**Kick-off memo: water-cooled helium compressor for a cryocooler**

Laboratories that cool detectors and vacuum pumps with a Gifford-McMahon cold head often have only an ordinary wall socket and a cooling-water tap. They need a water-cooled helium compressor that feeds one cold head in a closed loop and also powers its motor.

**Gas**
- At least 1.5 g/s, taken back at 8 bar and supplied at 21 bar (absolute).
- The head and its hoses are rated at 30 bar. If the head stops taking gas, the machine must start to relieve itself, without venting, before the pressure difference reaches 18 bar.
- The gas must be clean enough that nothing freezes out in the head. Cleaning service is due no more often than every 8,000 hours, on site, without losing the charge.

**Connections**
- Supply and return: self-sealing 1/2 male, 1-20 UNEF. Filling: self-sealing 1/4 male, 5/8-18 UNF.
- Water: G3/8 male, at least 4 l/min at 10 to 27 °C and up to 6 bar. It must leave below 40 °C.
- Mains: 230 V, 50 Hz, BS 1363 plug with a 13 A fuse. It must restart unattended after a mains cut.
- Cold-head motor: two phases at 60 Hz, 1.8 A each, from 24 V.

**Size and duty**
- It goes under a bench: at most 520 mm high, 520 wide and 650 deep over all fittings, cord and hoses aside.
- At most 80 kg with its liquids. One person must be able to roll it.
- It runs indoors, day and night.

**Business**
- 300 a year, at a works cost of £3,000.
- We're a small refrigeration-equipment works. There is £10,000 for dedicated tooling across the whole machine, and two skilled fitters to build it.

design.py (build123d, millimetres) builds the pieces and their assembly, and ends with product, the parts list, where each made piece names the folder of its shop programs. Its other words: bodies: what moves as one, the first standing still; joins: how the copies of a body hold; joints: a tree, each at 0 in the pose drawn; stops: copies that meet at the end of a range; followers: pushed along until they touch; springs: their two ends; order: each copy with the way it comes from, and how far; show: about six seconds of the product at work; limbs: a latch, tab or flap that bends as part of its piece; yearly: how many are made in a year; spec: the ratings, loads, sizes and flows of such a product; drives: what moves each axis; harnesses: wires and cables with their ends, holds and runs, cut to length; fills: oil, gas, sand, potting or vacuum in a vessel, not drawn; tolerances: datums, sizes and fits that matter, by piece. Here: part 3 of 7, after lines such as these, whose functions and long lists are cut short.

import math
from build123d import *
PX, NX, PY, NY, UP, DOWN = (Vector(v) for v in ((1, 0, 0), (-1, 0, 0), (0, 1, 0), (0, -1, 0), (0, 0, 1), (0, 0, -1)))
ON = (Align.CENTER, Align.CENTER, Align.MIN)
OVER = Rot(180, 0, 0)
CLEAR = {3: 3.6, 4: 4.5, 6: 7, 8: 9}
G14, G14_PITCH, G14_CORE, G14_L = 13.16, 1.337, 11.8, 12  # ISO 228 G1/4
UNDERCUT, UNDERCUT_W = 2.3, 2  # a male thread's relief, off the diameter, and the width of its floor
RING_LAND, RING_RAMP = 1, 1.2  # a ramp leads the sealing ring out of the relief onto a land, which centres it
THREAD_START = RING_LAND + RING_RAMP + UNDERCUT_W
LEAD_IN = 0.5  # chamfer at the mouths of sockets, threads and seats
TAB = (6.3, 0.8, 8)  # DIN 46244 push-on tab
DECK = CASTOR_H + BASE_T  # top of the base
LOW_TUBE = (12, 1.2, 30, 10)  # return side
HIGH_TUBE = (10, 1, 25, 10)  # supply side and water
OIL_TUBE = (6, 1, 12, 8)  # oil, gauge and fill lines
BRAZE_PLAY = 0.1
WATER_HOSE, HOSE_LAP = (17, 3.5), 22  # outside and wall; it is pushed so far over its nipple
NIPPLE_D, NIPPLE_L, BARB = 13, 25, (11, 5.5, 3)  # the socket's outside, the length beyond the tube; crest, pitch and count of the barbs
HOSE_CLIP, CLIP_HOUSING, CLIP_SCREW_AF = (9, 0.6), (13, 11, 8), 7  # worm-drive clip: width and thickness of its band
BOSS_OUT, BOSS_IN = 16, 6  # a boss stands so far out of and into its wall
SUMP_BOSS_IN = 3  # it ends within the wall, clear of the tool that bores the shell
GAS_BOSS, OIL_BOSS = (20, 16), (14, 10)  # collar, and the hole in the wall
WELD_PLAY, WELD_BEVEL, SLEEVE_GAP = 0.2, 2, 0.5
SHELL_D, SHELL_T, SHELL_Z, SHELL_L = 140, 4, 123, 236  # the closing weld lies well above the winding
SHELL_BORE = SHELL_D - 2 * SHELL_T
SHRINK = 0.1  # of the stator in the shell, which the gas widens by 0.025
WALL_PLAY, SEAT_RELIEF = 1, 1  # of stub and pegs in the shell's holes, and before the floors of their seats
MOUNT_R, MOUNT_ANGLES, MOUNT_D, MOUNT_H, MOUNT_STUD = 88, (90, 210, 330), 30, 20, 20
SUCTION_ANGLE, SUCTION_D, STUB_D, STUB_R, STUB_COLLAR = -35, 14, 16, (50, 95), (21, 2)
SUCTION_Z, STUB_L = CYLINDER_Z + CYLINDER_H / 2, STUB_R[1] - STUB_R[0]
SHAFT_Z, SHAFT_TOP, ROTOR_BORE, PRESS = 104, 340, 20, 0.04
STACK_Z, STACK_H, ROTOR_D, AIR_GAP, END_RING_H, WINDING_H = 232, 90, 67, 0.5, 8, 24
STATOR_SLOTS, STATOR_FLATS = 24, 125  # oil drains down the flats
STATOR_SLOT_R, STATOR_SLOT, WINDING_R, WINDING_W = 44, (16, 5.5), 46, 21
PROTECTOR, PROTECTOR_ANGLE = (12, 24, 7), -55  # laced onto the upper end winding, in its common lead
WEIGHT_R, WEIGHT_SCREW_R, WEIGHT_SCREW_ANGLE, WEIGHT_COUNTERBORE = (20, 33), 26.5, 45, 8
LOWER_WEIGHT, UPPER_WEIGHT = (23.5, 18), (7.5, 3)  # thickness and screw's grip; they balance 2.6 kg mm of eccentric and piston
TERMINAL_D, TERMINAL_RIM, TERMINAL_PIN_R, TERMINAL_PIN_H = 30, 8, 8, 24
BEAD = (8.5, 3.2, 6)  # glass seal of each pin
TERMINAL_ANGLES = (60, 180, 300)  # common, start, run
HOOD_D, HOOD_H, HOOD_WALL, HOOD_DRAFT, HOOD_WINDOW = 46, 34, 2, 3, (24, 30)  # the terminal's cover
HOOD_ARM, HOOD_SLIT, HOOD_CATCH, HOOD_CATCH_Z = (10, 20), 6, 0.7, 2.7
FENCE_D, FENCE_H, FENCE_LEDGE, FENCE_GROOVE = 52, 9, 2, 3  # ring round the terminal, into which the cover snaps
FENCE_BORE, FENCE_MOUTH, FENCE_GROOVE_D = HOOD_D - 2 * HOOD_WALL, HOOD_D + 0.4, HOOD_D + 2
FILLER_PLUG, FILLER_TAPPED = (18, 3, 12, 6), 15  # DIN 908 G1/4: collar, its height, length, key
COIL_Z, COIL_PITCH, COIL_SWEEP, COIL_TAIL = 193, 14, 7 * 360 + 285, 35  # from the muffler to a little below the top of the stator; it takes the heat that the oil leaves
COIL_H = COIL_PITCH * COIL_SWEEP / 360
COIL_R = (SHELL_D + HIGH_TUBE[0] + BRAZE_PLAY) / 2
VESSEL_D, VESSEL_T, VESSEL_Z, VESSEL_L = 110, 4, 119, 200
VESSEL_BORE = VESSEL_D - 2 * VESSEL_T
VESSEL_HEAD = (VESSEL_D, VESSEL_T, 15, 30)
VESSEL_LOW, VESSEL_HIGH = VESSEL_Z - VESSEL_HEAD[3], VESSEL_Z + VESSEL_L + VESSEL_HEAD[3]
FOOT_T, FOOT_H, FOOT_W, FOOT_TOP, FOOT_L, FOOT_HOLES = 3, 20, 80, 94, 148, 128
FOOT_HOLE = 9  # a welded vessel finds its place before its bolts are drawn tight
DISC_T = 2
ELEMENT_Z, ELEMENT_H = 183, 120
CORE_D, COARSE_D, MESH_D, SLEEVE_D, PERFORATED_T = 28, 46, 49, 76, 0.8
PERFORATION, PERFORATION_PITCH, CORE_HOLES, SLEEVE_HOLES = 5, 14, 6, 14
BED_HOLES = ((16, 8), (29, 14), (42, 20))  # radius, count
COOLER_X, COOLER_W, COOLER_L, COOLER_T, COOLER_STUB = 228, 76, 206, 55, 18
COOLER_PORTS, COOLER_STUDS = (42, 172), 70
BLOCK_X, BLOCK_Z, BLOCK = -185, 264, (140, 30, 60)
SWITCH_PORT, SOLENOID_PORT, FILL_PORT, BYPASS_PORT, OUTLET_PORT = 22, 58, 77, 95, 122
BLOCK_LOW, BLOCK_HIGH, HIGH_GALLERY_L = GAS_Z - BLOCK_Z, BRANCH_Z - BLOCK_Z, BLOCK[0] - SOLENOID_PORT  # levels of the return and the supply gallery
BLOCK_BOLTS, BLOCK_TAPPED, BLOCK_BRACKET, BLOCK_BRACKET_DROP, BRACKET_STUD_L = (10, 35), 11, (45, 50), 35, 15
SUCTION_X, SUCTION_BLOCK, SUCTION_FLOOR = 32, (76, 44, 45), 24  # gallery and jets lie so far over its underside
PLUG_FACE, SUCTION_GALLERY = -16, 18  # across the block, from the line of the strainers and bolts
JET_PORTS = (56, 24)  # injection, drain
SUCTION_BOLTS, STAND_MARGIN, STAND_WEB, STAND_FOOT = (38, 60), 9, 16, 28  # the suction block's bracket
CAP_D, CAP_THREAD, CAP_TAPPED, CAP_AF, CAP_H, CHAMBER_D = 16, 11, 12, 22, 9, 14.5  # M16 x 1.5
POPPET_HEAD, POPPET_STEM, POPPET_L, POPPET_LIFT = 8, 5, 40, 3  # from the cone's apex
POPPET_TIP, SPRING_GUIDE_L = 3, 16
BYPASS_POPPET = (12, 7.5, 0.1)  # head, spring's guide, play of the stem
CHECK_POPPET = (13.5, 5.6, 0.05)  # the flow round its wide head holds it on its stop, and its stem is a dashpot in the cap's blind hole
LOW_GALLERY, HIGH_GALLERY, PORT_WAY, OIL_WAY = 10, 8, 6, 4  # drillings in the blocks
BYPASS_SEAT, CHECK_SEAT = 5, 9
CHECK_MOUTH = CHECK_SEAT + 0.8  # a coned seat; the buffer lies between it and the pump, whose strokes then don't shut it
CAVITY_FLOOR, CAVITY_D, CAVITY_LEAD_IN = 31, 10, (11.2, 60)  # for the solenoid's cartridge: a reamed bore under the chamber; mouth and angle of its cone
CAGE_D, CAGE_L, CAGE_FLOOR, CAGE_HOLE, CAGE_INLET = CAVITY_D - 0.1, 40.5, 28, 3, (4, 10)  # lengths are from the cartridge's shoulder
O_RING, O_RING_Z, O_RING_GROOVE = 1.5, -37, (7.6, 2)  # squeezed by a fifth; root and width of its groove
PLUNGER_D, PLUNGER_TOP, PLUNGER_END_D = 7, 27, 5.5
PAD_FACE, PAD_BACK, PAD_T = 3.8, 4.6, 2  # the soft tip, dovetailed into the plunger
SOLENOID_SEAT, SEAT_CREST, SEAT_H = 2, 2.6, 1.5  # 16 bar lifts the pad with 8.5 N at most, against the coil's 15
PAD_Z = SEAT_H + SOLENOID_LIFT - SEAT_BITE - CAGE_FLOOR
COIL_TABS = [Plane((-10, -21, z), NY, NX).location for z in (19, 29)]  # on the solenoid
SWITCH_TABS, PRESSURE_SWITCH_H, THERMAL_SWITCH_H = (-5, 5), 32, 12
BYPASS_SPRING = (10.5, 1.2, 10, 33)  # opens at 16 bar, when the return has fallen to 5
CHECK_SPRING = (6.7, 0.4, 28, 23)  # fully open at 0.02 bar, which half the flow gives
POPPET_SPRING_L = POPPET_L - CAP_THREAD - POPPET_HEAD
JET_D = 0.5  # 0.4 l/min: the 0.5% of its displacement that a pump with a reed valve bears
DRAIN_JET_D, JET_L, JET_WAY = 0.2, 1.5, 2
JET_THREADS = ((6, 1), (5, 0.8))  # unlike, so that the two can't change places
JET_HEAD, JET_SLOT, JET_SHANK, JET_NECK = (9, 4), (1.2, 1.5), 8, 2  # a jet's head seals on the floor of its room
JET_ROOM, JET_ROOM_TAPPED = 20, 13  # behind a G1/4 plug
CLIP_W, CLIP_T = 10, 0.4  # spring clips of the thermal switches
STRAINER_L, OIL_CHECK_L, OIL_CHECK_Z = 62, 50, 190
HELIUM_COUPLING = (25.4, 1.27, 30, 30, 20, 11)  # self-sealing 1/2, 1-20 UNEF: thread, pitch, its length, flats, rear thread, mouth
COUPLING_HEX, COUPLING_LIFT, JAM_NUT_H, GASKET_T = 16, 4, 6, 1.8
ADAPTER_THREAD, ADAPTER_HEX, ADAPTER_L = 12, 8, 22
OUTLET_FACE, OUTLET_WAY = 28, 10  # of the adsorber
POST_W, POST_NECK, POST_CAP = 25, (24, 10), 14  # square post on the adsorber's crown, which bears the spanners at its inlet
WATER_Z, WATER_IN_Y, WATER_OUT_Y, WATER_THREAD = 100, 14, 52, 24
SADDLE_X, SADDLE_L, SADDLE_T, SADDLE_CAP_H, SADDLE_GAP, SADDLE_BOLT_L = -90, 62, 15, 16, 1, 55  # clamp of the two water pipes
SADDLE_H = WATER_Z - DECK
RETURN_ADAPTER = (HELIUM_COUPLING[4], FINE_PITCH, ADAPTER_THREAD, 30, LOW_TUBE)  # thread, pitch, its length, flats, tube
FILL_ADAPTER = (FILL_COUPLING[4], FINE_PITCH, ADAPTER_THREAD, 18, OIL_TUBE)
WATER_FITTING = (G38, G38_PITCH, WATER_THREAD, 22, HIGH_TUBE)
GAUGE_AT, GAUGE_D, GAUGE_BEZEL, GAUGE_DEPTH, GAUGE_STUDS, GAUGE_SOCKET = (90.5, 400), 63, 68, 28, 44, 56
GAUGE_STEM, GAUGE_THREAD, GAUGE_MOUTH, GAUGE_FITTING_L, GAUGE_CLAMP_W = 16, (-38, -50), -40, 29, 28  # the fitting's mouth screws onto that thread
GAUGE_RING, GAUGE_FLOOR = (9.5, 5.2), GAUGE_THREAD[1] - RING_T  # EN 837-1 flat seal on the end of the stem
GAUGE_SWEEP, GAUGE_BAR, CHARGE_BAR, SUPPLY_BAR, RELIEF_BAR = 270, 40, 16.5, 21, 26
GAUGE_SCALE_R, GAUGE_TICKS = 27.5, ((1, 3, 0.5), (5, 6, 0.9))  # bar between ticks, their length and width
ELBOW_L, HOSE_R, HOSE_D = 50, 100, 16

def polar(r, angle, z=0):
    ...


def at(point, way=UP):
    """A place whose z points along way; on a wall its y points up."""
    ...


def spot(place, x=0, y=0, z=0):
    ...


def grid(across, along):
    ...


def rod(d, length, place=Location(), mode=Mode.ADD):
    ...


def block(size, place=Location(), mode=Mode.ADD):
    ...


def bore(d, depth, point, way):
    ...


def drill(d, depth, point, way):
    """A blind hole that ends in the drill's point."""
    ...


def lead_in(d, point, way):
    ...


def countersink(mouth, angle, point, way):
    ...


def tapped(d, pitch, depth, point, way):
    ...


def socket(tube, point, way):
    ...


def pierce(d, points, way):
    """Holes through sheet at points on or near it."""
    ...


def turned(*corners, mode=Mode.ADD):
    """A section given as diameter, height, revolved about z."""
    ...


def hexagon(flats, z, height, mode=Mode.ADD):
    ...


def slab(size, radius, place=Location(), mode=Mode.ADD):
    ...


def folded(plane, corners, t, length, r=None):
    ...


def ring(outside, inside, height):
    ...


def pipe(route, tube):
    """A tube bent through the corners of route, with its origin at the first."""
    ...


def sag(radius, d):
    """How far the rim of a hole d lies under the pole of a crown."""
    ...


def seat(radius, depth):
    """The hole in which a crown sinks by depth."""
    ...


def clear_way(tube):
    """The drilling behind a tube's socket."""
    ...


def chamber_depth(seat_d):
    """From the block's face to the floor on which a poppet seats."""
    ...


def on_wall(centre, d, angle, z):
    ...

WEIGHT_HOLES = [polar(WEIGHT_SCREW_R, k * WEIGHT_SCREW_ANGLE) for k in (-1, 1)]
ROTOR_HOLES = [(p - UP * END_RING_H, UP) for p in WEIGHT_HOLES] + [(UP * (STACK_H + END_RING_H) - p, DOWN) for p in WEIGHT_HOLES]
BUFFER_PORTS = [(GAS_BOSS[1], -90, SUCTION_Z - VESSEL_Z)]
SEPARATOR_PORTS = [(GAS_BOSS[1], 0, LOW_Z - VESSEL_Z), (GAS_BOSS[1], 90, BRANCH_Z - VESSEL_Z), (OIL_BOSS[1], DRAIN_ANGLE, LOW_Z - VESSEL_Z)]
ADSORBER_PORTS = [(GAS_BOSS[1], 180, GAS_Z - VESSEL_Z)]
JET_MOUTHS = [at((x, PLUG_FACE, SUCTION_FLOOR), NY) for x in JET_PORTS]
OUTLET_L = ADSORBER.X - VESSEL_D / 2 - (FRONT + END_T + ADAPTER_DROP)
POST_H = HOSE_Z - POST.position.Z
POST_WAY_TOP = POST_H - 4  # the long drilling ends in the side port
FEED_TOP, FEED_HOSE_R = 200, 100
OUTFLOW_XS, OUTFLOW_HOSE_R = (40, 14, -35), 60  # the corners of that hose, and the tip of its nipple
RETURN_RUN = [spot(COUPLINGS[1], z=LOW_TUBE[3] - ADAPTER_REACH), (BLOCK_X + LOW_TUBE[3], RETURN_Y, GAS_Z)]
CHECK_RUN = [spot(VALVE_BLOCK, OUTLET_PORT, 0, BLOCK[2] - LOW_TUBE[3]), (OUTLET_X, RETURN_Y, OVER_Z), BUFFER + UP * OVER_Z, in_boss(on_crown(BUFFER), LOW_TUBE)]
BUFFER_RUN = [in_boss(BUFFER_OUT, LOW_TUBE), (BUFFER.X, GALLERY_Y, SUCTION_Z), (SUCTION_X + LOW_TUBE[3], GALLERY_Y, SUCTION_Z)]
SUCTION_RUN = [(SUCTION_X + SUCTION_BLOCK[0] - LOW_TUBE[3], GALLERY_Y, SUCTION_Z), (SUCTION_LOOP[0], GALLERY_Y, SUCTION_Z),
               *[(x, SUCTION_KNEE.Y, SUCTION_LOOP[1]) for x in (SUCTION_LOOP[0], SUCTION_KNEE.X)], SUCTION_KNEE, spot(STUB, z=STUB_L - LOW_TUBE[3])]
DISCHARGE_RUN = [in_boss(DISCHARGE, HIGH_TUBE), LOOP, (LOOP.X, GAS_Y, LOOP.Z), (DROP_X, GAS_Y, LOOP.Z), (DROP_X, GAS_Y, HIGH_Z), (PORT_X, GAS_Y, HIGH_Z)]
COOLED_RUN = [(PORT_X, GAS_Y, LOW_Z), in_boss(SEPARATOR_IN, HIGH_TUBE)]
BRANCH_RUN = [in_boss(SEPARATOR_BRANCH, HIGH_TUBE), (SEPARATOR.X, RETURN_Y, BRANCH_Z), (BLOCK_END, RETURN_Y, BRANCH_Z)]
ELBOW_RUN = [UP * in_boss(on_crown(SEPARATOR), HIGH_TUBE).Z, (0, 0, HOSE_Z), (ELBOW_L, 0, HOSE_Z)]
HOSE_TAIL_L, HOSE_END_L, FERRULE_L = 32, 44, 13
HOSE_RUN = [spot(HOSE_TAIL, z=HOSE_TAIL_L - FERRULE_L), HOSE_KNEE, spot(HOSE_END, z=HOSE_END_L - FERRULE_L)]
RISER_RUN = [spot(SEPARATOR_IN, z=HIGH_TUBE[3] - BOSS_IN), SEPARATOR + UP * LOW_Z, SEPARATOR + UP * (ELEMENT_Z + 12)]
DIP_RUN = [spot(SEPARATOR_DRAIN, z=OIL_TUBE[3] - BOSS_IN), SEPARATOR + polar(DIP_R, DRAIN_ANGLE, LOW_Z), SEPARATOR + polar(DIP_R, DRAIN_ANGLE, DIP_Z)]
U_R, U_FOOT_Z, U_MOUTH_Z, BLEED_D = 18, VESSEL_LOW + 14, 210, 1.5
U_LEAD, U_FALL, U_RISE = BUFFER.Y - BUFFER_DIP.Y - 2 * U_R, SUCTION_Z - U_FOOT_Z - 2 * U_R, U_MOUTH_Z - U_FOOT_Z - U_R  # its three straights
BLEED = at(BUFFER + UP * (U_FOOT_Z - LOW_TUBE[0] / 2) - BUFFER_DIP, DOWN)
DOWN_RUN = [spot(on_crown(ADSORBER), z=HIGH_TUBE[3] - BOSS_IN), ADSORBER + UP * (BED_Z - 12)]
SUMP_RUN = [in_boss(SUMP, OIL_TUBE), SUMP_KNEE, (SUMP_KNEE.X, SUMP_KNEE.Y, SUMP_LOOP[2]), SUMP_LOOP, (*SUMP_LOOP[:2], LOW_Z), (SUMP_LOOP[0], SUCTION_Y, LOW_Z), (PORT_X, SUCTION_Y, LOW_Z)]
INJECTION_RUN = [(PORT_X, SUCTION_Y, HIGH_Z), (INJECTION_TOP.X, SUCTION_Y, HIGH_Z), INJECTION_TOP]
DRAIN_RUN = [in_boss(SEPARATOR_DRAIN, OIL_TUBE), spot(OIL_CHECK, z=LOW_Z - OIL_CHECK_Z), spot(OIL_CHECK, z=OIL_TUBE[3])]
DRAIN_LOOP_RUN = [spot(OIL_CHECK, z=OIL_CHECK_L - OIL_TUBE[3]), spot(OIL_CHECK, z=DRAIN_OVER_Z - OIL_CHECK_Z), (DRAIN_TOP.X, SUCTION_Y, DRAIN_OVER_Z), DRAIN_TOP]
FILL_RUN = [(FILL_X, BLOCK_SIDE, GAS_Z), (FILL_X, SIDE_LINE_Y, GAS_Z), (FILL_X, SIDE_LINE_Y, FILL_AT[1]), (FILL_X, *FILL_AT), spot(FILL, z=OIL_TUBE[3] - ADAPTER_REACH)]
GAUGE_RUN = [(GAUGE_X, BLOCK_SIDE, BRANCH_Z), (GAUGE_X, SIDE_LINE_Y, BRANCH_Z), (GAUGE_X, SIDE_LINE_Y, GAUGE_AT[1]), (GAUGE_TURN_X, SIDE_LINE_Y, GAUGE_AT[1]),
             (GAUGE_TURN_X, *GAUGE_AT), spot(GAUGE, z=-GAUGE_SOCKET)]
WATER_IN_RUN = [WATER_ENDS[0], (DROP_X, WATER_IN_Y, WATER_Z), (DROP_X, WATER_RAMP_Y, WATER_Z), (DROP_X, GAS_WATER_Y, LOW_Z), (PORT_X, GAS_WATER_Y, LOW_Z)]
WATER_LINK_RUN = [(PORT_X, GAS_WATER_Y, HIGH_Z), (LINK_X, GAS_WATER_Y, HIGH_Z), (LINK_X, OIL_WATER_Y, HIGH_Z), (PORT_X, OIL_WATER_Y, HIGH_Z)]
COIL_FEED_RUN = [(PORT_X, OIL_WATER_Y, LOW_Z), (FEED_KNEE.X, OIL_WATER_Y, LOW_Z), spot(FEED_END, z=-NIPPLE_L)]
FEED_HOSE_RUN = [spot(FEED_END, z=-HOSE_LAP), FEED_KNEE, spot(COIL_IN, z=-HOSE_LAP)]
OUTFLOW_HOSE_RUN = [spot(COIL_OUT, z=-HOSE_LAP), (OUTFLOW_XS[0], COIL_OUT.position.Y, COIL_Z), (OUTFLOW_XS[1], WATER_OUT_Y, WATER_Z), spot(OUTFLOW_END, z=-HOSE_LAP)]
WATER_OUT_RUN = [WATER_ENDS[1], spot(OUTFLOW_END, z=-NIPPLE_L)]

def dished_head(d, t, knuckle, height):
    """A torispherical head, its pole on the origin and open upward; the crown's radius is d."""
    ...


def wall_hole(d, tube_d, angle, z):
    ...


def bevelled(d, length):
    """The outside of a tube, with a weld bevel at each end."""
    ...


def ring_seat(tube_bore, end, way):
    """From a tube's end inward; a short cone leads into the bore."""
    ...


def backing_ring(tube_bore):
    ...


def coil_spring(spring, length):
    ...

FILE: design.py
def balance_weight(t, grip):
    with BuildPart() as weight:
        with BuildSketch():
            Circle(WEIGHT_R[1])
            Circle(WEIGHT_R[0], mode=Mode.SUBTRACT)
            Rectangle(ROTOR_D, ROTOR_D, align=(Align.MIN, Align.CENTER), mode=Mode.INTERSECT)
        extrude(amount=t)
        with Locations(*[p + UP * t for p in WEIGHT_HOLES]):
            CounterBoreHole(CLEAR[4] / 2, WEIGHT_COUNTERBORE / 2, t - grip)
    return weight.part


def make_lower_weight():
    return balance_weight(*LOWER_WEIGHT)


def make_upper_weight():
    return balance_weight(*UPPER_WEIGHT)


def stub_outside():
    d, (collar, height), skin = STUB_D + PRESS, STUB_COLLAR, SHELL_D / 2 - STUB_R[0]
    return [(d - 1, 0), (d, 1.5), (d, skin), (collar, skin), (collar, skin + height), (STUB_D, skin + height), (STUB_D, STUB_L - LEAD_IN), (STUB_D - 2 * LEAD_IN, STUB_L)]


def make_suction_stub():
    with BuildPart() as stub:
        turned((LOW_GALLERY, 0), *stub_outside(), (LOW_GALLERY, STUB_L))
        socket(LOW_TUBE, (0, 0, STUB_L), DOWN)
    return stub.part


def make_shell_coil():
    d, wall = HIGH_TUBE[:2]
    quarters = round(COIL_SWEEP / 90)
    with BuildPart() as coil:
        with BuildLine() as centre:
            turns = Helix(COIL_PITCH, COIL_H, COIL_R, mode=Mode.PRIVATE)
            add([turns.edge().trim(k / quarters, (k + 1) / quarters) for k in range(quarters)])
        with BuildSketch(Plane(turns @ 0, UP, PY)):
            Circle(d / 2)
            Circle(d / 2 - wall, mode=Mode.SUBTRACT)
        sweep(path=centre.wire(), is_frenet=True)
        for end in coil.faces().filter_by(GeomType.PLANE):
            extrude(end, COIL_TAIL)
    return coil.part


def fence_inside():
    return [(FENCE_MOUTH + 1.5, FENCE_H), (FENCE_MOUTH, FENCE_H - 1.5), (FENCE_MOUTH, FENCE_LEDGE), (FENCE_BORE, FENCE_LEDGE), (FENCE_BORE, 0)]


def make_terminal_fence():
    with BuildPart() as fence:
        turned(*fence_inside(), (FENCE_D, 0), (FENCE_D, FENCE_H))
        bore(FENCE_GROOVE_D, FENCE_GROOVE, UP * FENCE_LEDGE, UP)
    return fence.part


def hood_outside(inset=0):
    radius = HOOD_D / 2 - inset
    with BuildPart(mode=Mode.PRIVATE) as hood:
        lean = math.tan(math.radians(HOOD_DRAFT))
        foot = radius + HOOD_CATCH_Z * (lean if inset else -lean)
        turned((0, 0), (2 * foot, 0), (2 * radius, HOOD_CATCH_Z), (2 * (radius - lean * (HOOD_H - inset - HOOD_CATCH_Z)), HOOD_H - inset), (0, HOOD_H - inset))
        fillet(hood.edges().sort_by(Axis.Z)[-1], 3 - inset)
    return hood.part


def make_terminal_cover():
    outside, inside = hood_outside(), hood_outside(HOOD_WALL)
    with BuildPart() as cover:
        turned((0, 0), (HOOD_D - 0.4, 0), (HOOD_D + 2 * HOOD_CATCH, HOOD_CATCH_Z), (0, HOOD_CATCH_Z))
        block((HOOD_ARM[0] + HOOD_SLIT, 2 * HOOD_D, HOOD_H), mode=Mode.INTERSECT)
        add(outside)
        add(inside, mode=Mode.SUBTRACT)
        with BuildSketch(Plane.XZ), GridLocations(HOOD_ARM[0] + HOOD_SLIT, 0, 2, 1):
            Trapezoid(HOOD_SLIT, HOOD_ARM[1], 90 - HOOD_DRAFT, align=ON[1:])
        extrude(amount=HOOD_D, both=True, mode=Mode.SUBTRACT)
        with BuildSketch(Plane.YZ) as window:  # the motor cable leaves here
            Trapezoid(*HOOD_WINDOW, 90 - HOOD_DRAFT, align=ON[1:])
            fillet(window.vertices().group_by(Axis.Y)[-1], 4)
        extrude(amount=-HOOD_D, mode=Mode.SUBTRACT)
    return cover.part


def stator_slots(z, height, mode):
    with BuildSketch(Plane.XY.offset(z), mode=Mode.PRIVATE) as slots:
        with PolarLocations(STATOR_SLOT_R, STATOR_SLOTS):
            Rectangle(*STATOR_SLOT)
    extrude(slots.sketch, height, mode=mode)


def make_motor_stator():
    with BuildPart() as stator:
        with BuildSketch():
            Circle((SHELL_BORE + SHRINK) / 2)
            Rectangle(STATOR_FLATS, STATOR_FLATS, mode=Mode.INTERSECT)
            Circle(ROTOR_D / 2 + AIR_GAP, mode=Mode.SUBTRACT)
        extrude(amount=STACK_H)
        stator_slots(0, STACK_H, Mode.SUBTRACT)
    return stator.part


def make_motor_winding():
    with BuildPart() as winding:
        with BuildSketch(Plane.XZ):
            with Locations((WINDING_R, -WINDING_H / 2 - 1), (WINDING_R, STACK_H + WINDING_H / 2 + 1)):
                RectangleRounded(WINDING_W, WINDING_H - 2, 6)
        revolve(axis=Axis.Z)
        stator_slots(-WINDING_H / 2, STACK_H + WINDING_H, Mode.ADD)
    return winding.part


def make_motor_protector():
    with BuildPart() as protector:
        slab(PROTECTOR, 3)
    return protector.part

def make_motor_rotor():
    with BuildPart() as rotor:
        rod(ROTOR_D, STACK_H)
        for z in (-END_RING_H, STACK_H):  # end rings of the cage
            turned((2 * WEIGHT_R[0], z), (2 * WEIGHT_R[1], z), (2 * WEIGHT_R[1], z + END_RING_H), (2 * WEIGHT_R[0], z + END_RING_H))
        rod(ROTOR_BORE, STACK_H, mode=Mode.SUBTRACT)
        for angle in range(0, 360, 60):  # gas passages
            bore(5, STACK_H, polar(16, angle), UP)
        for point, way in ROTOR_HOLES:
            bore(4, END_RING_H, point, way)
    return rotor.part


def tabs(places):
    with Locations(*places):
        Box(*TAB, align=ON)


def switch_tabs(height):
    return [Pos(0, y, height) for y in SWITCH_TABS]


def make_capsule_terminal():
    under = sag(SHELL_D, TERMINAL_D) - SHELL_T - sag(SHELL_D - SHELL_T, TERMINAL_D + 4)
    with BuildPart() as terminal:
        turned((0, TERMINAL_RIM), (TERMINAL_D, TERMINAL_RIM), (TERMINAL_D, under), (TERMINAL_D + 4, under), (TERMINAL_D + 4, under - 1.5),
               (TERMINAL_D - 3, under - 1.5), (TERMINAL_D - 3, TERMINAL_RIM - 3), (0, TERMINAL_RIM - 3))
        pierce(BEAD[0], [polar(TERMINAL_PIN_R, a, TERMINAL_RIM) for a in TERMINAL_ANGLES], UP)
    return terminal.part


def make_terminal_pin():
    with BuildPart() as piece:
        rod(BEAD[1], TERMINAL_PIN_H - TAB[2])
        tabs([OVER, Pos(0, 0, TERMINAL_PIN_H - TAB[2])])
    return piece.part


def make_mount_plate():
    with BuildPart() as plate:
        turned((0, MOUNT_STUD), (8, MOUNT_STUD), (8, 0), (MOUNT_D, 0), (MOUNT_D, -2), (0, -2))
    return plate.part


def make_mount_rubber():
    with BuildPart() as rubber:
        rod(MOUNT_D, MOUNT_H - 4, Pos(0, 0, 2))
    return rubber.part


# ---- Vessels
def vessel_tube(ports):
    with BuildPart() as tube:
        turned(*ring_seat(VESSEL_BORE, 0, 1)[::-1], *bevelled(VESSEL_D, VESSEL_L), *ring_seat(VESSEL_BORE, VESSEL_L, -1))
        for d, angle, z in ports:
            wall_hole(d, VESSEL_D, angle, z)
    return tube.part


def make_vessel_backing_ring():
    return backing_ring(VESSEL_BORE)


def make_buffer_tube():
    return vessel_tube(BUFFER_PORTS)


def make_separator_tube():
    return vessel_tube(SEPARATOR_PORTS)


def make_adsorber_tube():
    return vessel_tube(ADSORBER_PORTS)


def make_vessel_bottom():
    with BuildPart() as head:
        dished_head(*VESSEL_HEAD)
    return head.part


def make_vessel_top():
    with BuildPart() as head:
        dished_head(*VESSEL_HEAD)
        rod(GAS_BOSS[1], 3 * VESSEL_T, mode=Mode.SUBTRACT)
    return head.part


def make_vessel_foot():
    half = [(FOOT_L / 2, FOOT_T), (FOOT_TOP / 2, FOOT_T), (FOOT_TOP / 2, FOOT_H)]
    with BuildPart() as foot:
        folded(Plane.YZ.offset(-FOOT_W / 2), half + [(-y, z) for y, z in half[::-1]], FOOT_T, FOOT_W)
        toes = foot.edges().filter_by(Axis.Z).group_by(Axis.Y)
        fillet(toes[0] + toes[-1], 5)
        pierce(seat(VESSEL_D, DECK + FOOT_H - VESSEL_LOW), [(0, 0, FOOT_H)], UP)
        pierce(FOOT_HOLE, [(0, j * FOOT_HOLES / 2, 0) for j in (-1, 1)], UP)
    return foot.part


def boss_outside(size, inward=BOSS_IN):
    collar, spigot = size[0], size[1] - WELD_PLAY
    return [(spigot - LEAD_IN, -inward), (spigot, LEAD_IN - inward), (spigot, 0), (collar, 0), (collar, BOSS_OUT - 1), (collar - 2, BOSS_OUT)]


def boss(size, tube):
    """A weld boss with a braze socket at each end; its collar sits on the wall at z = 0."""
    with BuildPart() as piece:
        turned((clear_way(tube), -BOSS_IN), *boss_outside(size), (clear_way(tube), BOSS_OUT))
        socket(tube, (0, 0, BOSS_OUT), DOWN)
        socket(tube, (0, 0, -BOSS_IN), UP)
    return piece.part


def make_return_boss():
    return boss(GAS_BOSS, LOW_TUBE)


def make_supply_boss():
    return boss(GAS_BOSS, HIGH_TUBE)


def make_oil_boss():
    return boss(OIL_BOSS, OIL_TUBE)


def make_sump_boss():
    with BuildPart() as piece:
        turned((clear_way(OIL_TUBE), -SUMP_BOSS_IN), *boss_outside(OIL_BOSS, SUMP_BOSS_IN), (clear_way(OIL_TUBE), BOSS_OUT))
        socket(OIL_TUBE, (0, 0, BOSS_OUT), DOWN)
    return piece.part


def make_filler_boss():
    with BuildPart() as piece:
        turned((G14_CORE, -BOSS_IN), *boss_outside(GAS_BOSS), (G14_CORE, BOSS_OUT))
        bore(G14, FILLER_TAPPED, UP * BOSS_OUT, DOWN)
        lead_in(G14, UP * BOSS_OUT, DOWN)
    return piece.part


def make_filler_plug():
    collar, height, length, key = FILLER_PLUG
    with BuildPart() as plug:
        rod(collar, height)
        chamfer(plug.edges().sort_by(Axis.Z)[-1], LEAD_IN)
        shank(G14, length)
        hexagon(key, height - 7, 7, Mode.SUBTRACT)
    return plug.part


def outlet_back():
    """From the spigot in the adsorber's wall to the face of the sealing ring."""
    return [*[(d, z - OUTLET_L) for d, z in boss_outside(GAS_BOSS)[:4]], (GAS_BOSS[0], -9), (OUTLET_FACE, -5), (OUTLET_FACE, 0)]


def make_adsorber_outlet():
    with BuildPart() as outlet:
        turned((OUTLET_WAY, outlet_back()[0][1]), *outlet_back(), *male_thread(HELIUM_COUPLING[4], ADAPTER_THREAD)[::-1], (OUTLET_WAY, ADAPTER_THREAD))
    return outlet.part


def post_foot():
    """From the spigot in the adsorber's crown to the corners of the square."""
    return [*boss_outside(GAS_BOSS)[:3], (POST_NECK[0], 0), POST_NECK, (1.5 * POST_W, POST_NECK[1] + POST_W / 4)]


def make_inlet_post():
    top, mouth = POST_H + POST_CAP, (POST_W / 2, 0, POST_H)
    with BuildPart() as post:
        turned((0, -BOSS_IN), *post_foot(), (1.5 * POST_W, top), (0, top))
        block((POST_W, POST_W, BOSS_IN + top), Pos(0, 0, -BOSS_IN), Mode.INTERSECT)
        drill(clear_way(HIGH_TUBE), BOSS_IN + POST_WAY_TOP, (0, 0, -BOSS_IN), UP)
        socket(HIGH_TUBE, (0, 0, -BOSS_IN), UP)
        bore(GAS_BOSS[1], BOSS_IN + SEAT_RELIEF, mouth, NX)
        drill(OUTLET_WAY, (POST_W + clear_way(HIGH_TUBE)) / 2, mouth, NX)
    return post.part


def make_element_floor():
    return ring(SLEEVE_D + 6, HIGH_TUBE[0] + WELD_PLAY, DISC_T)


def make_element_lid():
    with BuildPart() as lid:
        with BuildSketch():
            with PolarLocations(VESSEL_BORE / 4, 3):  # three bars reach the wall
                Rectangle(VESSEL_BORE / 2, 12)
            Circle((VESSEL_BORE - WELD_PLAY) / 2, mode=Mode.INTERSECT)
            Circle(SLEEVE_D / 2 + 3)
        extrude(amount=DISC_T)
    return lid.part


def perforations(holes):
    """Angle and height of each hole; the welded seam runs between them, at 0."""
    rows = ELEMENT_H // PERFORATION_PITCH
    return [((k + 0.5) * 360 / holes, ELEMENT_H / 2 + (row - (rows - 1) / 2) * PERFORATION_PITCH) for k in range(holes) for row in range(rows)]


def perforated_tube(d, holes):
    with BuildPart() as tube:
        rod(d, ELEMENT_H)
        rod(d - 2 * PERFORATED_T, ELEMENT_H, mode=Mode.SUBTRACT)
        with Locations(*[on_wall(Vector(), d, angle, z) for angle, z in perforations(holes)]):
            Cylinder(PERFORATION / 2, 4, mode=Mode.SUBTRACT)
    return tube.part


def make_element_core():
    return perforated_tube(CORE_D, CORE_HOLES)


def make_element_sleeve():
    return perforated_tube(SLEEVE_D, SLEEVE_HOLES)


def make_bed_plate():
    with BuildPart() as plate:
        with BuildSketch():
            Circle((VESSEL_BORE - WELD_PLAY) / 2)
            Circle((HIGH_TUBE[0] + SLEEVE_GAP) / 2, mode=Mode.SUBTRACT)
            for radius, count in BED_HOLES:
                with PolarLocations(radius, count):
                    Circle(PERFORATION / 2, mode=Mode.SUBTRACT)
        extrude(amount=DISC_T)
    return plate.part


# ---- Valves and fittings
def male_thread(d, length):
    """From the tip over the undercut to the land before a shoulder at z = 0; a negative length points down."""
    way = math.copysign(1, length)
    return [(d - 2, length), (d, length - way), (d, THREAD_START * way), (d - UNDERCUT, THREAD_START * way), (d - UNDERCUT, (RING_LAND + RING_RAMP) * way), (d, RING_LAND * way), (d, 0)]


def hexagon_rim(flats, top, bottom):
    """What the lathe leaves of a hexagon bar: its corners are chamfered at 30 degrees."""
    face, over = flats - 0.5, 1.16 * flats
    drop = (over - face) / 2 * math.tan(math.radians(30))
    return [(face, top), (over, top - drop), (over, bottom + drop), (face, bottom)]


def valve_chamber(depth, mouth, way):
    """It is tapped for a cap or a cartridge; gives the middle of its floor."""
    bore(CHAMBER_D, depth, mouth, way)
    bore(CAP_D, CAP_TAPPED, mouth, way)
    lead_in(CAP_D, mouth, way)
    return way * depth + mouth


def make_valve_block():
    length, width, top = BLOCK
    bypass, solenoid, outlet = ((x, 0, top) for x in (BYPASS_PORT, SOLENOID_PORT, OUTLET_PORT))
    check = (length, 0, BLOCK_LOW)
    with BuildPart() as body:
        block(BLOCK, Pos(length / 2, 0))
        bore(LOW_GALLERY, BYPASS_PORT, (0, 0, BLOCK_LOW), PX)
        socket(LOW_TUBE, (0, 0, BLOCK_LOW), PX)
        drill(HIGH_GALLERY, HIGH_GALLERY_L, (length, 0, BLOCK_HIGH), NX)
        socket(HIGH_TUBE, (length, 0, BLOCK_HIGH), NX)
        valve_chamber(chamber_depth(BYPASS_SEAT), bypass, DOWN)
        bore(BYPASS_SEAT, top - BLOCK_HIGH, bypass, DOWN)
        countersink(*CAVITY_LEAD_IN, valve_chamber(CAVITY_FLOOR, solenoid, DOWN), DOWN)
        drill(CAVITY_D, top - BLOCK_HIGH, solenoid, DOWN)
        countersink(CHECK_MOUTH, 90, valve_chamber(chamber_depth(CHECK_MOUTH), check, NX), NX)
        bore(CHECK_SEAT, length - BYPASS_PORT, check, NX)
        bore(LOW_GALLERY, top - BLOCK_LOW, outlet, DOWN)
        socket(LOW_TUBE, outlet, DOWN)
        tapped(G14, G14_PITCH, G14_L, (SWITCH_PORT, 0, top), DOWN)  # pressure switch
        bore(PORT_WAY, top - BLOCK_LOW, (SWITCH_PORT, 0, top), DOWN)
        tapped(G14, G14_PITCH, G14_L, (BYPASS_PORT, 0, 0), UP)  # safety valve
        for x, z in ((FILL_PORT, BLOCK_LOW), (SOLENOID_PORT, BLOCK_HIGH)):  # fill line, gauge line
            bore(OIL_WAY, width / 2, (x, -width / 2, z), PY)
            socket(OIL_TUBE, (x, -width / 2, z), PY)
        for x in BLOCK_BOLTS:
            tapped(6, 1, BLOCK_TAPPED, (x, 0, 0), UP)
    return body.part


def clamp_outline(height):
    """The water pipes lie on y = 0; a gap between the halves lets the bolt squeeze them."""
    with BuildSketch(mode=Mode.PRIVATE) as outline:
        with Locations((0, -height)):
            Rectangle(SADDLE_L, height - SADDLE_GAP / 2, align=ON[1:])
        fillet(outline.vertices().group_by(Axis.Y)[0], 3)
        with GridLocations(WATER_OUT_Y - WATER_IN_Y, 0, 2, 1):
            Circle(HIGH_TUBE[0] / 2, mode=Mode.SUBTRACT)
    return outline.sketch


def clamp_half(height):
    with BuildPart() as half:
        extrude(clamp_outline(height), SADDLE_T)
        bore(CLEAR[6], height, (0, 0, SADDLE_T / 2), NY)
    return half.part


def make_pipe_saddle():
    return clamp_half(SADDLE_H)


def make_saddle_cap():
    return clamp_half(SADDLE_CAP_H)


def make_suction_block():
    """Oil comes down from each strainer into a plugged room, and leaves it through a jet into the gallery."""
    length, width, top = SUCTION_BLOCK
    with BuildPart() as body:
        block(SUCTION_BLOCK, Pos(length / 2, PLUG_FACE + width / 2))
        bore(LOW_GALLERY, length, (0, SUCTION_GALLERY, SUCTION_FLOOR), PX)
        for x, way in ((0, PX), (length, NX)):
            socket(LOW_TUBE, (x, SUCTION_GALLERY, SUCTION_FLOOR), way)
        for x, mouth, (d, _) in zip(JET_PORTS, map(spot, JET_MOUTHS), JET_THREADS):
            bore(G14_CORE, JET_ROOM, mouth, PY)
            bore(G14, JET_ROOM_TAPPED, mouth, PY)
            lead_in(G14, mouth, PY)
            bore(d, SUCTION_GALLERY - PLUG_FACE, mouth, PY)
            lead_in(d, mouth + PY * JET_ROOM, PY)
            bore(OIL_WAY, top - SUCTION_FLOOR, (x, 0, top), DOWN)
            socket(OIL_TUBE, (x, 0, top), DOWN)
        for x in SUCTION_BOLTS:
            tapped(6, 1, BLOCK_TAPPED, (x, 0, 0), UP)
    return body.part


def poppet_outside(size):
    """From the stem's end to the tip of the 90 degree cone."""
    head, guide, play = size
    stem, step = POPPET_STEM - play, POPPET_HEAD + SPRING_GUIDE_L
    return [(stem - 2 * LEAD_IN, POPPET_L), (stem, POPPET_L - LEAD_IN), (stem, step), (guide, step - 1), (guide, POPPET_HEAD),
            (head, POPPET_HEAD), (head, head / 2), (POPPET_TIP, POPPET_TIP / 2)]


def cone_poppet(size):
    with BuildPart() as poppet:
        turned((0, POPPET_L), *poppet_outside(size), (0, POPPET_TIP / 2))
    return poppet.part


def make_valve_poppet():
    return cone_poppet(BYPASS_POPPET)


def make_check_poppet():
    return cone_poppet(CHECK_POPPET)


def make_valve_cap():
    with BuildPart() as cap:
        turned((0, CAP_H), *hexagon_rim(CAP_AF, CAP_H, 0), *male_thread(CAP_D, -CAP_THREAD)[::-1], (0, -CAP_THREAD))
        hexagon(CAP_AF, -CAP_THREAD, CAP_THREAD + CAP_H, Mode.INTERSECT)
        bore(POPPET_STEM, CAP_THREAD + POPPET_LIFT, (0, 0, -CAP_THREAD), UP)  # guides the stem and ends its lift
    return cap.part


def make_bypass_spring():
    return coil_spring(BYPASS_SPRING, POPPET_SPRING_L)


def make_check_spring():
    return coil_spring(CHECK_SPRING, POPPET_SPRING_L)


def orifice_outside(d, pitch):
    """From the tip over thread and neck to the top of the head, which seats at z = 0."""
    (head, height), neck = JET_HEAD, d - 1.4 * pitch
    return [(neck, -JET_SHANK), (d, 0.7 * pitch - JET_SHANK), (d, -JET_NECK), (neck, -JET_NECK), (neck, 0), (head, 0), (head, height - LEAD_IN), (head - 2 * LEAD_IN, height)]


def orifice(jet, size):
    head, height = JET_HEAD
    with BuildPart() as piece:
        turned((jet, -JET_SHANK), *orifice_outside(*size), (jet, height))
        drill(JET_WAY, height + JET_SHANK - JET_L - 0.3 * JET_WAY, (0, 0, height), DOWN)
        block((2 * head, *JET_SLOT), Pos(0, 0, height) * OVER, Mode.SUBTRACT)
    return piece.part


def make_injection_orifice():
    return orifice(JET_D, JET_THREADS[0])


def make_drain_orifice():
    return orifice(DRAIN_JET_D, JET_THREADS[1])


def adapter_tail(tube):
    d = tube[0] + 5
    return [(d, -ADAPTER_HEX), (d, LEAD_IN - ADAPTER_L), (d - 2 * LEAD_IN, -ADAPTER_L)]


def braze_adapter(size):
    """A male thread on a hexagon, with a braze socket behind."""
    d, _, length, flats, tube = size
    with BuildPart() as piece:
        turned((clear_way(tube), length), *male_thread(d, length), *hexagon_rim(flats, 0, -ADAPTER_HEX), *adapter_tail(tube), (clear_way(tube), -ADAPTER_L))
        hexagon(flats, -ADAPTER_L, ADAPTER_L + length, Mode.INTERSECT)
        socket(tube, (0, 0, -ADAPTER_L), UP)
    return piece.part


def make_return_adapter():
    return braze_adapter(RETURN_ADAPTER)


def make_fill_adapter():
    return braze_adapter(FILL_ADAPTER)


def make_water_fitting():
    return braze_adapter(WATER_FITTING)


def coupling_body(size):
    thread, _, length, flats, rear, mouth = size
    room = rear - 2
    with BuildPart() as body:
        hexagon(flats, -COUPLING_HEX, COUPLING_HEX)
        turned((0, 0), (thread, 0), (thread, length - 1), (thread - 2, length), (0, length))
        turned((0, -COUPLING_HEX), (rear, -COUPLING_HEX), (rear, -5), (room, -5), (room, length - 6), (mouth, length - 6), (mouth, length - 1.5),
               (mouth + 6, length - 1.5), (mouth + 6, length), (0, length), mode=Mode.SUBTRACT)
        block((rear, mouth / 2 + 1, 3))  # bridge that guides the poppet
        rod(mouth / 4 + 0.1, 3, mode=Mode.SUBTRACT)
    return body.part


def coupling_poppet(size):
    length, mouth = size[2], size[5]
    with BuildPart() as poppet:
        turned((0, 0), (mouth / 4, 0), (mouth / 4, 3 + COUPLING_LIFT), (mouth / 2, 3 + COUPLING_LIFT), (mouth / 2, length - 11), (mouth + 1.5, length - 8),
               (mouth + 1.5, length - 6), (mouth / 3, length - 6), (mouth / 3, length), (0, length))
    return poppet.part


def coupling_gasket(size):
    return ring(size[5] + 6, size[5], GASKET_T)


def make_adsorber_hose():
    return pipe(HOSE_RUN, (HOSE_D, 3, HOSE_R))


def make_hose_tail():
    with BuildPart() as tail:
        turned((8, 0), (14, 0), (14, 16), (HOSE_D + 3, 16), (HOSE_D + 3, HOSE_TAIL_L), (8, HOSE_TAIL_L))
        socket(HIGH_TUBE, (0, 0, 0), UP)
        bore(HOSE_D, FERRULE_L, (0, 0, HOSE_TAIL_L), DOWN)
    return tail.part


def make_hose_coupling():
    """The female half: its nut draws it onto the gasket, and its pin holds the poppet open."""
    thread, mouth = HELIUM_COUPLING[0], HELIUM_COUPLING[5]
    with BuildPart() as half:
        hexagon(30, -16, 24)
        hexagon(22, 14, 10)
        rod(HOSE_D + 3, HOSE_END_L)
        bore(thread, 16, (0, 0, 0), DOWN)
        rod(mouth, HOSE_END_L, mode=Mode.SUBTRACT)
        bore(HOSE_D, FERRULE_L, (0, 0, HOSE_END_L), DOWN)
        block((mouth + 2, 2, 3), Pos(0, 0, 3))
        rod(3, COUPLING_LIFT + 6, Pos(0, 0, -COUPLING_LIFT))
    return half.part


def plate_cooler(tube):
    """A brazed stack: the hot stream runs on the -x side, water on the +x side, in alternate channels."""
    across, along = (s / 2 for s in COOLER_PORTS)
    edge, end = COOLER_W / 2 - 4, COOLER_L / 2 - 9
    with BuildPart() as cooler:
        slab((COOLER_W - 2, COOLER_L - 2, COOLER_T), 16)
        for k in range(11):  # rims of the plates, by pairs
            slab((COOLER_W, COOLER_L, 3), 17, Pos(0, 0, 1 + 5 * k))
        for k in range(10):
            side = 1 if k % 2 else -1
            with BuildSketch(Plane.XY.offset(3.5 + 5 * k)):
                half = [(side * edge, end), (side * 8, end), (-side * edge, along - 30)]
                Polygon(*half, *[(x, -y) for x, y in half[::-1]], align=None)
            extrude(amount=3, dir=UP, mode=Mode.SUBTRACT)
        for x, y in grid(*COOLER_PORTS):
            d = tube[0] if x < 0 else HIGH_TUBE[0]
            rod(d + 6, COOLER_STUB, Pos(x, y, COOLER_T))
            bore(d - 2, COOLER_T + COOLER_STUB - 4, (x, y, COOLER_T + COOLER_STUB), DOWN)
            bore(12, COOLER_T - 7, (x, y, 3.5), UP)
            bore(d + BRAZE_PLAY, HIGH_TUBE[3], (x, y, COOLER_T + COOLER_STUB), DOWN)
        for j in (-1, 1):
            rod(6, 12, at((0, j * COOLER_STUDS / 2, 0), DOWN))
    return cooler.part


def make_oil_strainer():
    d, top = OIL_TUBE[0], STRAINER_L
    with BuildPart() as strainer:
        turned((4, 0), (d, 0), (d, 14), (15, 20), (15, top - 16), (d + 2, top - 10), (d + 2, top), (4, top), (4, top - 11), (13, top - 17), (13, 21), (4, 15))
        socket(OIL_TUBE, (0, 0, top), DOWN)
    return strainer.part


def make_oil_check_valve():
    with BuildPart() as valve:
        turned((4, 0), (8, 0), (8, 10), (13, 14), (13, OIL_CHECK_L - 14), (8, OIL_CHECK_L - 10), (8, OIL_CHECK_L), (4, OIL_CHECK_L))
        socket(OIL_TUBE, (0, 0, 0), UP)
        socket(OIL_TUBE, (0, 0, OIL_CHECK_L), DOWN)
    return valve.part


def make_solenoid_valve():
    """Supply gas comes up the nose to the cartridge's own raised seat, and leaves by the holes of its cage."""
    root, width = O_RING_GROOVE
    with BuildPart() as valve:
        hexagon(CAP_AF, 0, 7)
        turned((0, -CAGE_L), (CAGE_D - 2 * LEAD_IN, -CAGE_L), (CAGE_D, LEAD_IN - CAGE_L), (CAGE_D, -CAP_THREAD), (CAP_D, -CAP_THREAD), (CAP_D, 0), (11, 0), (11, 46), (0, 46))
        hexagon(14, 41, 4)  # the coil's nut
        turned(*[(d, O_RING_Z + side * width / 2) for d, side in ((root, -1), (CAVITY_D, -1), (CAVITY_D, 1), (root, 1))], mode=Mode.SUBTRACT)
        bore(PLUNGER_D + 0.1, CAGE_FLOOR + PLUNGER_TOP, DOWN * CAGE_FLOOR, UP)
        for way in (PX, PY):
            bore(CAGE_HOLE, 2 * CAGE_D, UP * (SEAT_H + LEAD_IN - CAGE_FLOOR) - way * CAGE_D, way)
        with Locations(DOWN * CAGE_FLOOR):
            Cone(SEAT_CREST / 2 + SEAT_H / 2, SEAT_CREST / 2, SEAT_H, align=ON)
        bore(SOLENOID_SEAT, CAGE_L, DOWN * CAGE_L, UP)
        drill(*CAGE_INLET, DOWN * CAGE_L, UP)
    return valve.part


def make_solenoid_o_ring():
    with BuildPart() as o_ring:
        Torus((O_RING_GROOVE[0] + O_RING) / 2, O_RING / 2)
    return o_ring.part


def make_solenoid_plunger():
    with BuildPart() as plunger:
        turned((0, PAD_Z + PAD_T), (PAD_BACK, PAD_Z + PAD_T), (PAD_FACE, PAD_Z), (PLUNGER_END_D, PAD_Z), (PLUNGER_END_D, PAD_Z + CAGE_HOLE),
               (PLUNGER_D, PAD_Z + CAGE_HOLE), (PLUNGER_D, PLUNGER_TOP), (0, PLUNGER_TOP))
    return plunger.part


def make_solenoid_pad():
    with BuildPart() as pad:
        Cone(PAD_FACE / 2, PAD_BACK / 2, PAD_T, align=ON)
    return pad.part


def make_solenoid_coil():
    with BuildPart() as coil:
        slab((30, 30, 34), 5, Pos(0, 0, 7))
        block((20, 12, 24), Pos(0, -20, 12))
        tabs(COIL_TABS)
        rod(11.1, 46, mode=Mode.SUBTRACT)
    return coil.part


def make_pressure_switch():
    with BuildPart() as switch:
        hexagon(22, 0, 10)
        turned((0, -G14_L), (G14, -G14_L), (G14, 0), (21, 0), (21, PRESSURE_SWITCH_H - 4), (18, PRESSURE_SWITCH_H), (0, PRESSURE_SWITCH_H))
        bore(3, G14_L, (0, 0, -G14_L), UP)
        tabs(switch_tabs(PRESSURE_SWITCH_H))
    return switch.part


def make_safety_valve():
    with BuildPart() as valve:
        hexagon(20, 0, 10)
        turned((0, -G14_L), (G14, -G14_L), (G14, 0), (18, 0), (18, 42), (12, 46), (12, 52), (0, 52))
        bore(6, G14_L + 6, (0, 0, -G14_L), UP)
        for way in (PX, PY):  # vents
            bore(5, 20, UP * 17 - way * 10, way)
    return valve.part


def thermal_switch(d):
    """A bimetal disc switch with a saddle for a tube d along x."""
    with BuildPart() as switch:
        block((14, d, d / 2 + 2), Pos(0, 0, 1))
        rod(16, THERMAL_SWITCH_H - 3, Pos(0, 0, d / 2 + 3))
        bore(d, 16, (-8, 0, 0), PX)
        block((CLIP_W, d, CLIP_T), Pos(0, 0, d / 2 + 1.5), Mode.SUBTRACT)
        tabs(switch_tabs(d / 2 + THERMAL_SWITCH_H))
    return switch.part


def switch_clip(d):
    with BuildPart() as clip:
        with BuildSketch(Plane.YZ):
            for w, mode in ((CLIP_T, Mode.ADD), (0, Mode.SUBTRACT)):
                Circle(d / 2 + w, mode=mode)
                Rectangle(d + 2 * w, d / 2 + 1.5 + w, align=(Align.CENTER, Align.MIN), mode=mode)
            Rectangle(0.8 * d, d, align=(Align.CENTER, Align.MAX), mode=Mode.SUBTRACT)
        extrude(amount=CLIP_W / 2, both=True)
    return clip.part


def make_gauge_case():
    with BuildPart() as case:
        turned((0, -4), (GAUGE_D - 6, -4), (GAUGE_D - 6, 2), (GAUGE_D - 3, 2), (GAUGE_D - 3, 4), (GAUGE_D - 6, 4), (GAUGE_D - 6, 5), (GAUGE_BEZEL - 4, 5), (GAUGE_BEZEL, 2), (GAUGE_BEZEL, 0), (GAUGE_D, 0), (GAUGE_D, 1 - GAUGE_DEPTH),
               (GAUGE_STEM, 1 - GAUGE_DEPTH), (GAUGE_STEM, GAUGE_THREAD[0]), *[(G14, z) for z in GAUGE_THREAD], (0, GAUGE_THREAD[1]))
        rod(5, 2, at(UP * GAUGE_THREAD[1], DOWN))  # centres the seal
        bore(3, GAUGE_DEPTH, DOWN * GAUGE_SOCKET, UP)
        for i in (-1, 1):
            rod(4, 9, at((i * GAUGE_STUDS / 2, 0, 1 - GAUGE_DEPTH), DOWN))
        rod(2, 5, Pos(0, 0, -4))
    return case.part


def make_gauge_dial():
    with BuildPart() as dial:
        turned((3, -4), (GAUGE_D - 6, -4), (GAUGE_D - 6, -3), (3, -3))
        with BuildSketch(Plane.XY.offset(-3)):
            for bar, length, width in GAUGE_TICKS:
                with PolarLocations(GAUGE_SCALE_R - length / 2, GAUGE_BAR // bar + 1, 90 - GAUGE_SWEEP / 2, GAUGE_SWEEP, endpoint=True):
                    Rectangle(length, width)
        extrude(amount=-0.3, mode=Mode.SUBTRACT)
    return dial.part


def make_gauge_pointer():
    with BuildPart() as pointer:
        with BuildSketch(Plane.XY.offset(-1)):
            Polygon((-1.5, -8), (1.5, -8), (0.2, 25), (-0.2, 25), align=None)
            Circle(3)
            Circle(1.03, mode=Mode.SUBTRACT)
        extrude(amount=1)
    return pointer.part


def make_gauge_window():
    with BuildPart() as window:
        rod(GAUGE_D - 3, 2, Pos(0, 0, 2))
    return window.part


def make_gauge_fitting():
    with BuildPart() as fitting:
        hexagon(19, GAUGE_MOUTH, -14)
        rod(11, GAUGE_FITTING_L, at(UP * GAUGE_MOUTH, DOWN))
        hexagon(14, GAUGE_MOUTH - GAUGE_FITTING_L, 11)  # compression nut
        bore(G14, GAUGE_MOUTH - GAUGE_FLOOR, UP * GAUGE_MOUTH, DOWN)
        bore(GAUGE_RING[1], GAUGE_FITTING_L, UP * GAUGE_MOUTH, DOWN)
        bore(OIL_TUBE[0], GAUGE_FITTING_L, DOWN * GAUGE_SOCKET, DOWN)
    return fitting.part


# ---- Pipes
def make_return_pipe():
    return pipe(RETURN_RUN, LOW_TUBE)


def make_buffer_pipe():
    return pipe(BUFFER_RUN, LOW_TUBE)


def make_check_pipe():
    return pipe(CHECK_RUN, LOW_TUBE)

def make_buffer_dip_pipe():
    d, wall = LOW_TUBE[:2]
    with BuildPart() as piece:
        with BuildLine(Plane.YZ) as centre:
            lead = Line((0, 0), (U_LEAD, 0))
            knee = JernArc(lead @ 1, lead % 1, U_R, -90)
            fall = Line(knee @ 1, knee @ 1 + (knee % 1) * U_FALL)
            foot = JernArc(fall @ 1, fall % 1, U_R, 180)
            Line(foot @ 1, foot @ 1 + (foot % 1) * U_RISE)
        with BuildSketch(Plane.XZ):
            Circle(d / 2)
            Circle(d / 2 - wall, mode=Mode.SUBTRACT)
        sweep(path=centre.wire())
        bore(BLEED_D, d / 2, spot(BLEED, z=1), UP)
    return piece.part


def make_suction_pipe():
    return pipe(SUCTION_RUN, LOW_TUBE)


def make_discharge_pipe():
    return pipe(DISCHARGE_RUN, HIGH_TUBE)


def make_cooled_gas_pipe():
    return pipe(COOLED_RUN, HIGH_TUBE)


def make_bypass_pipe():
    return pipe(BRANCH_RUN, HIGH_TUBE)


def make_vessel_elbow():
    return pipe(ELBOW_RUN, HIGH_TUBE)


def make_separator_riser():
    return pipe(RISER_RUN, HIGH_TUBE)


def make_separator_dip_pipe():
    return pipe(DIP_RUN, OIL_TUBE)


def make_adsorber_down_pipe():
    return pipe(DOWN_RUN, HIGH_TUBE)


def make_sump_pipe():
    return pipe(SUMP_RUN, OIL_TUBE)


def make_injection_pipe():
    return pipe(INJECTION_RUN, OIL_TUBE)


def make_drain_pipe():
    return pipe(DRAIN_RUN, OIL_TUBE)


def make_drain_loop():
    return pipe(DRAIN_LOOP_RUN, OIL_TUBE)


def make_fill_pipe():
    return pipe(FILL_RUN, OIL_TUBE)


def make_gauge_pipe():
    return pipe(GAUGE_RUN, OIL_TUBE)


def make_water_inlet_pipe():
    return pipe(WATER_IN_RUN, HIGH_TUBE)


def make_water_link_pipe():
    return pipe(WATER_LINK_RUN, HIGH_TUBE)


def make_coil_feed_pipe():
    return pipe(COIL_FEED_RUN, HIGH_TUBE)


def make_water_outlet_pipe():
    return pipe(WATER_OUT_RUN, HIGH_TUBE)


def make_feed_hose():
    return pipe(FEED_HOSE_RUN, (*WATER_HOSE, FEED_HOSE_R))


def make_outflow_hose():
    return pipe(OUTFLOW_HOSE_RUN, (*WATER_HOSE, OUTFLOW_HOSE_R))


def make_hose_nipple():
    (crest, pitch, count), (d, _, _, depth), way = BARB, HIGH_TUBE, clear_way(HIGH_TUBE)
    barbs = [corner for k in range(1, count + 1) for corner in ((crest, NIPPLE_L - k * pitch), (d, NIPPLE_L - k * pitch))]
    with BuildPart() as nipple:
        turned((way, NIPPLE_L), (d - LEAD_IN, NIPPLE_L), *barbs, (d, NIPPLE_L - HOSE_LAP), (NIPPLE_D, NIPPLE_L - HOSE_LAP), (NIPPLE_D, -depth), (way, -depth))
        socket(HIGH_TUBE, (0, 0, -depth), UP)
    return nipple.part


def make_hose_clip():
    (width, t), (length, _, height) = HOSE_CLIP, CLIP_HOUSING
    skin = WATER_HOSE[0] / 2
    with BuildPart() as clip:
        with BuildSketch():  # the band is drawn into the hose by half its thickness
            Circle(skin + t / 2)
            Circle(skin - t / 2, mode=Mode.SUBTRACT)
        extrude(amount=width / 2, both=True)
        slab(CLIP_HOUSING, 1, at(PY * skin, PY))
        with BuildSketch(Plane(at((-length / 2, skin + height / 2, 0), NX))):
            RegularPolygon(CLIP_SCREW_AF / 2, 6, major_radius=False)
        extrude(amount=5)
    return clip.part
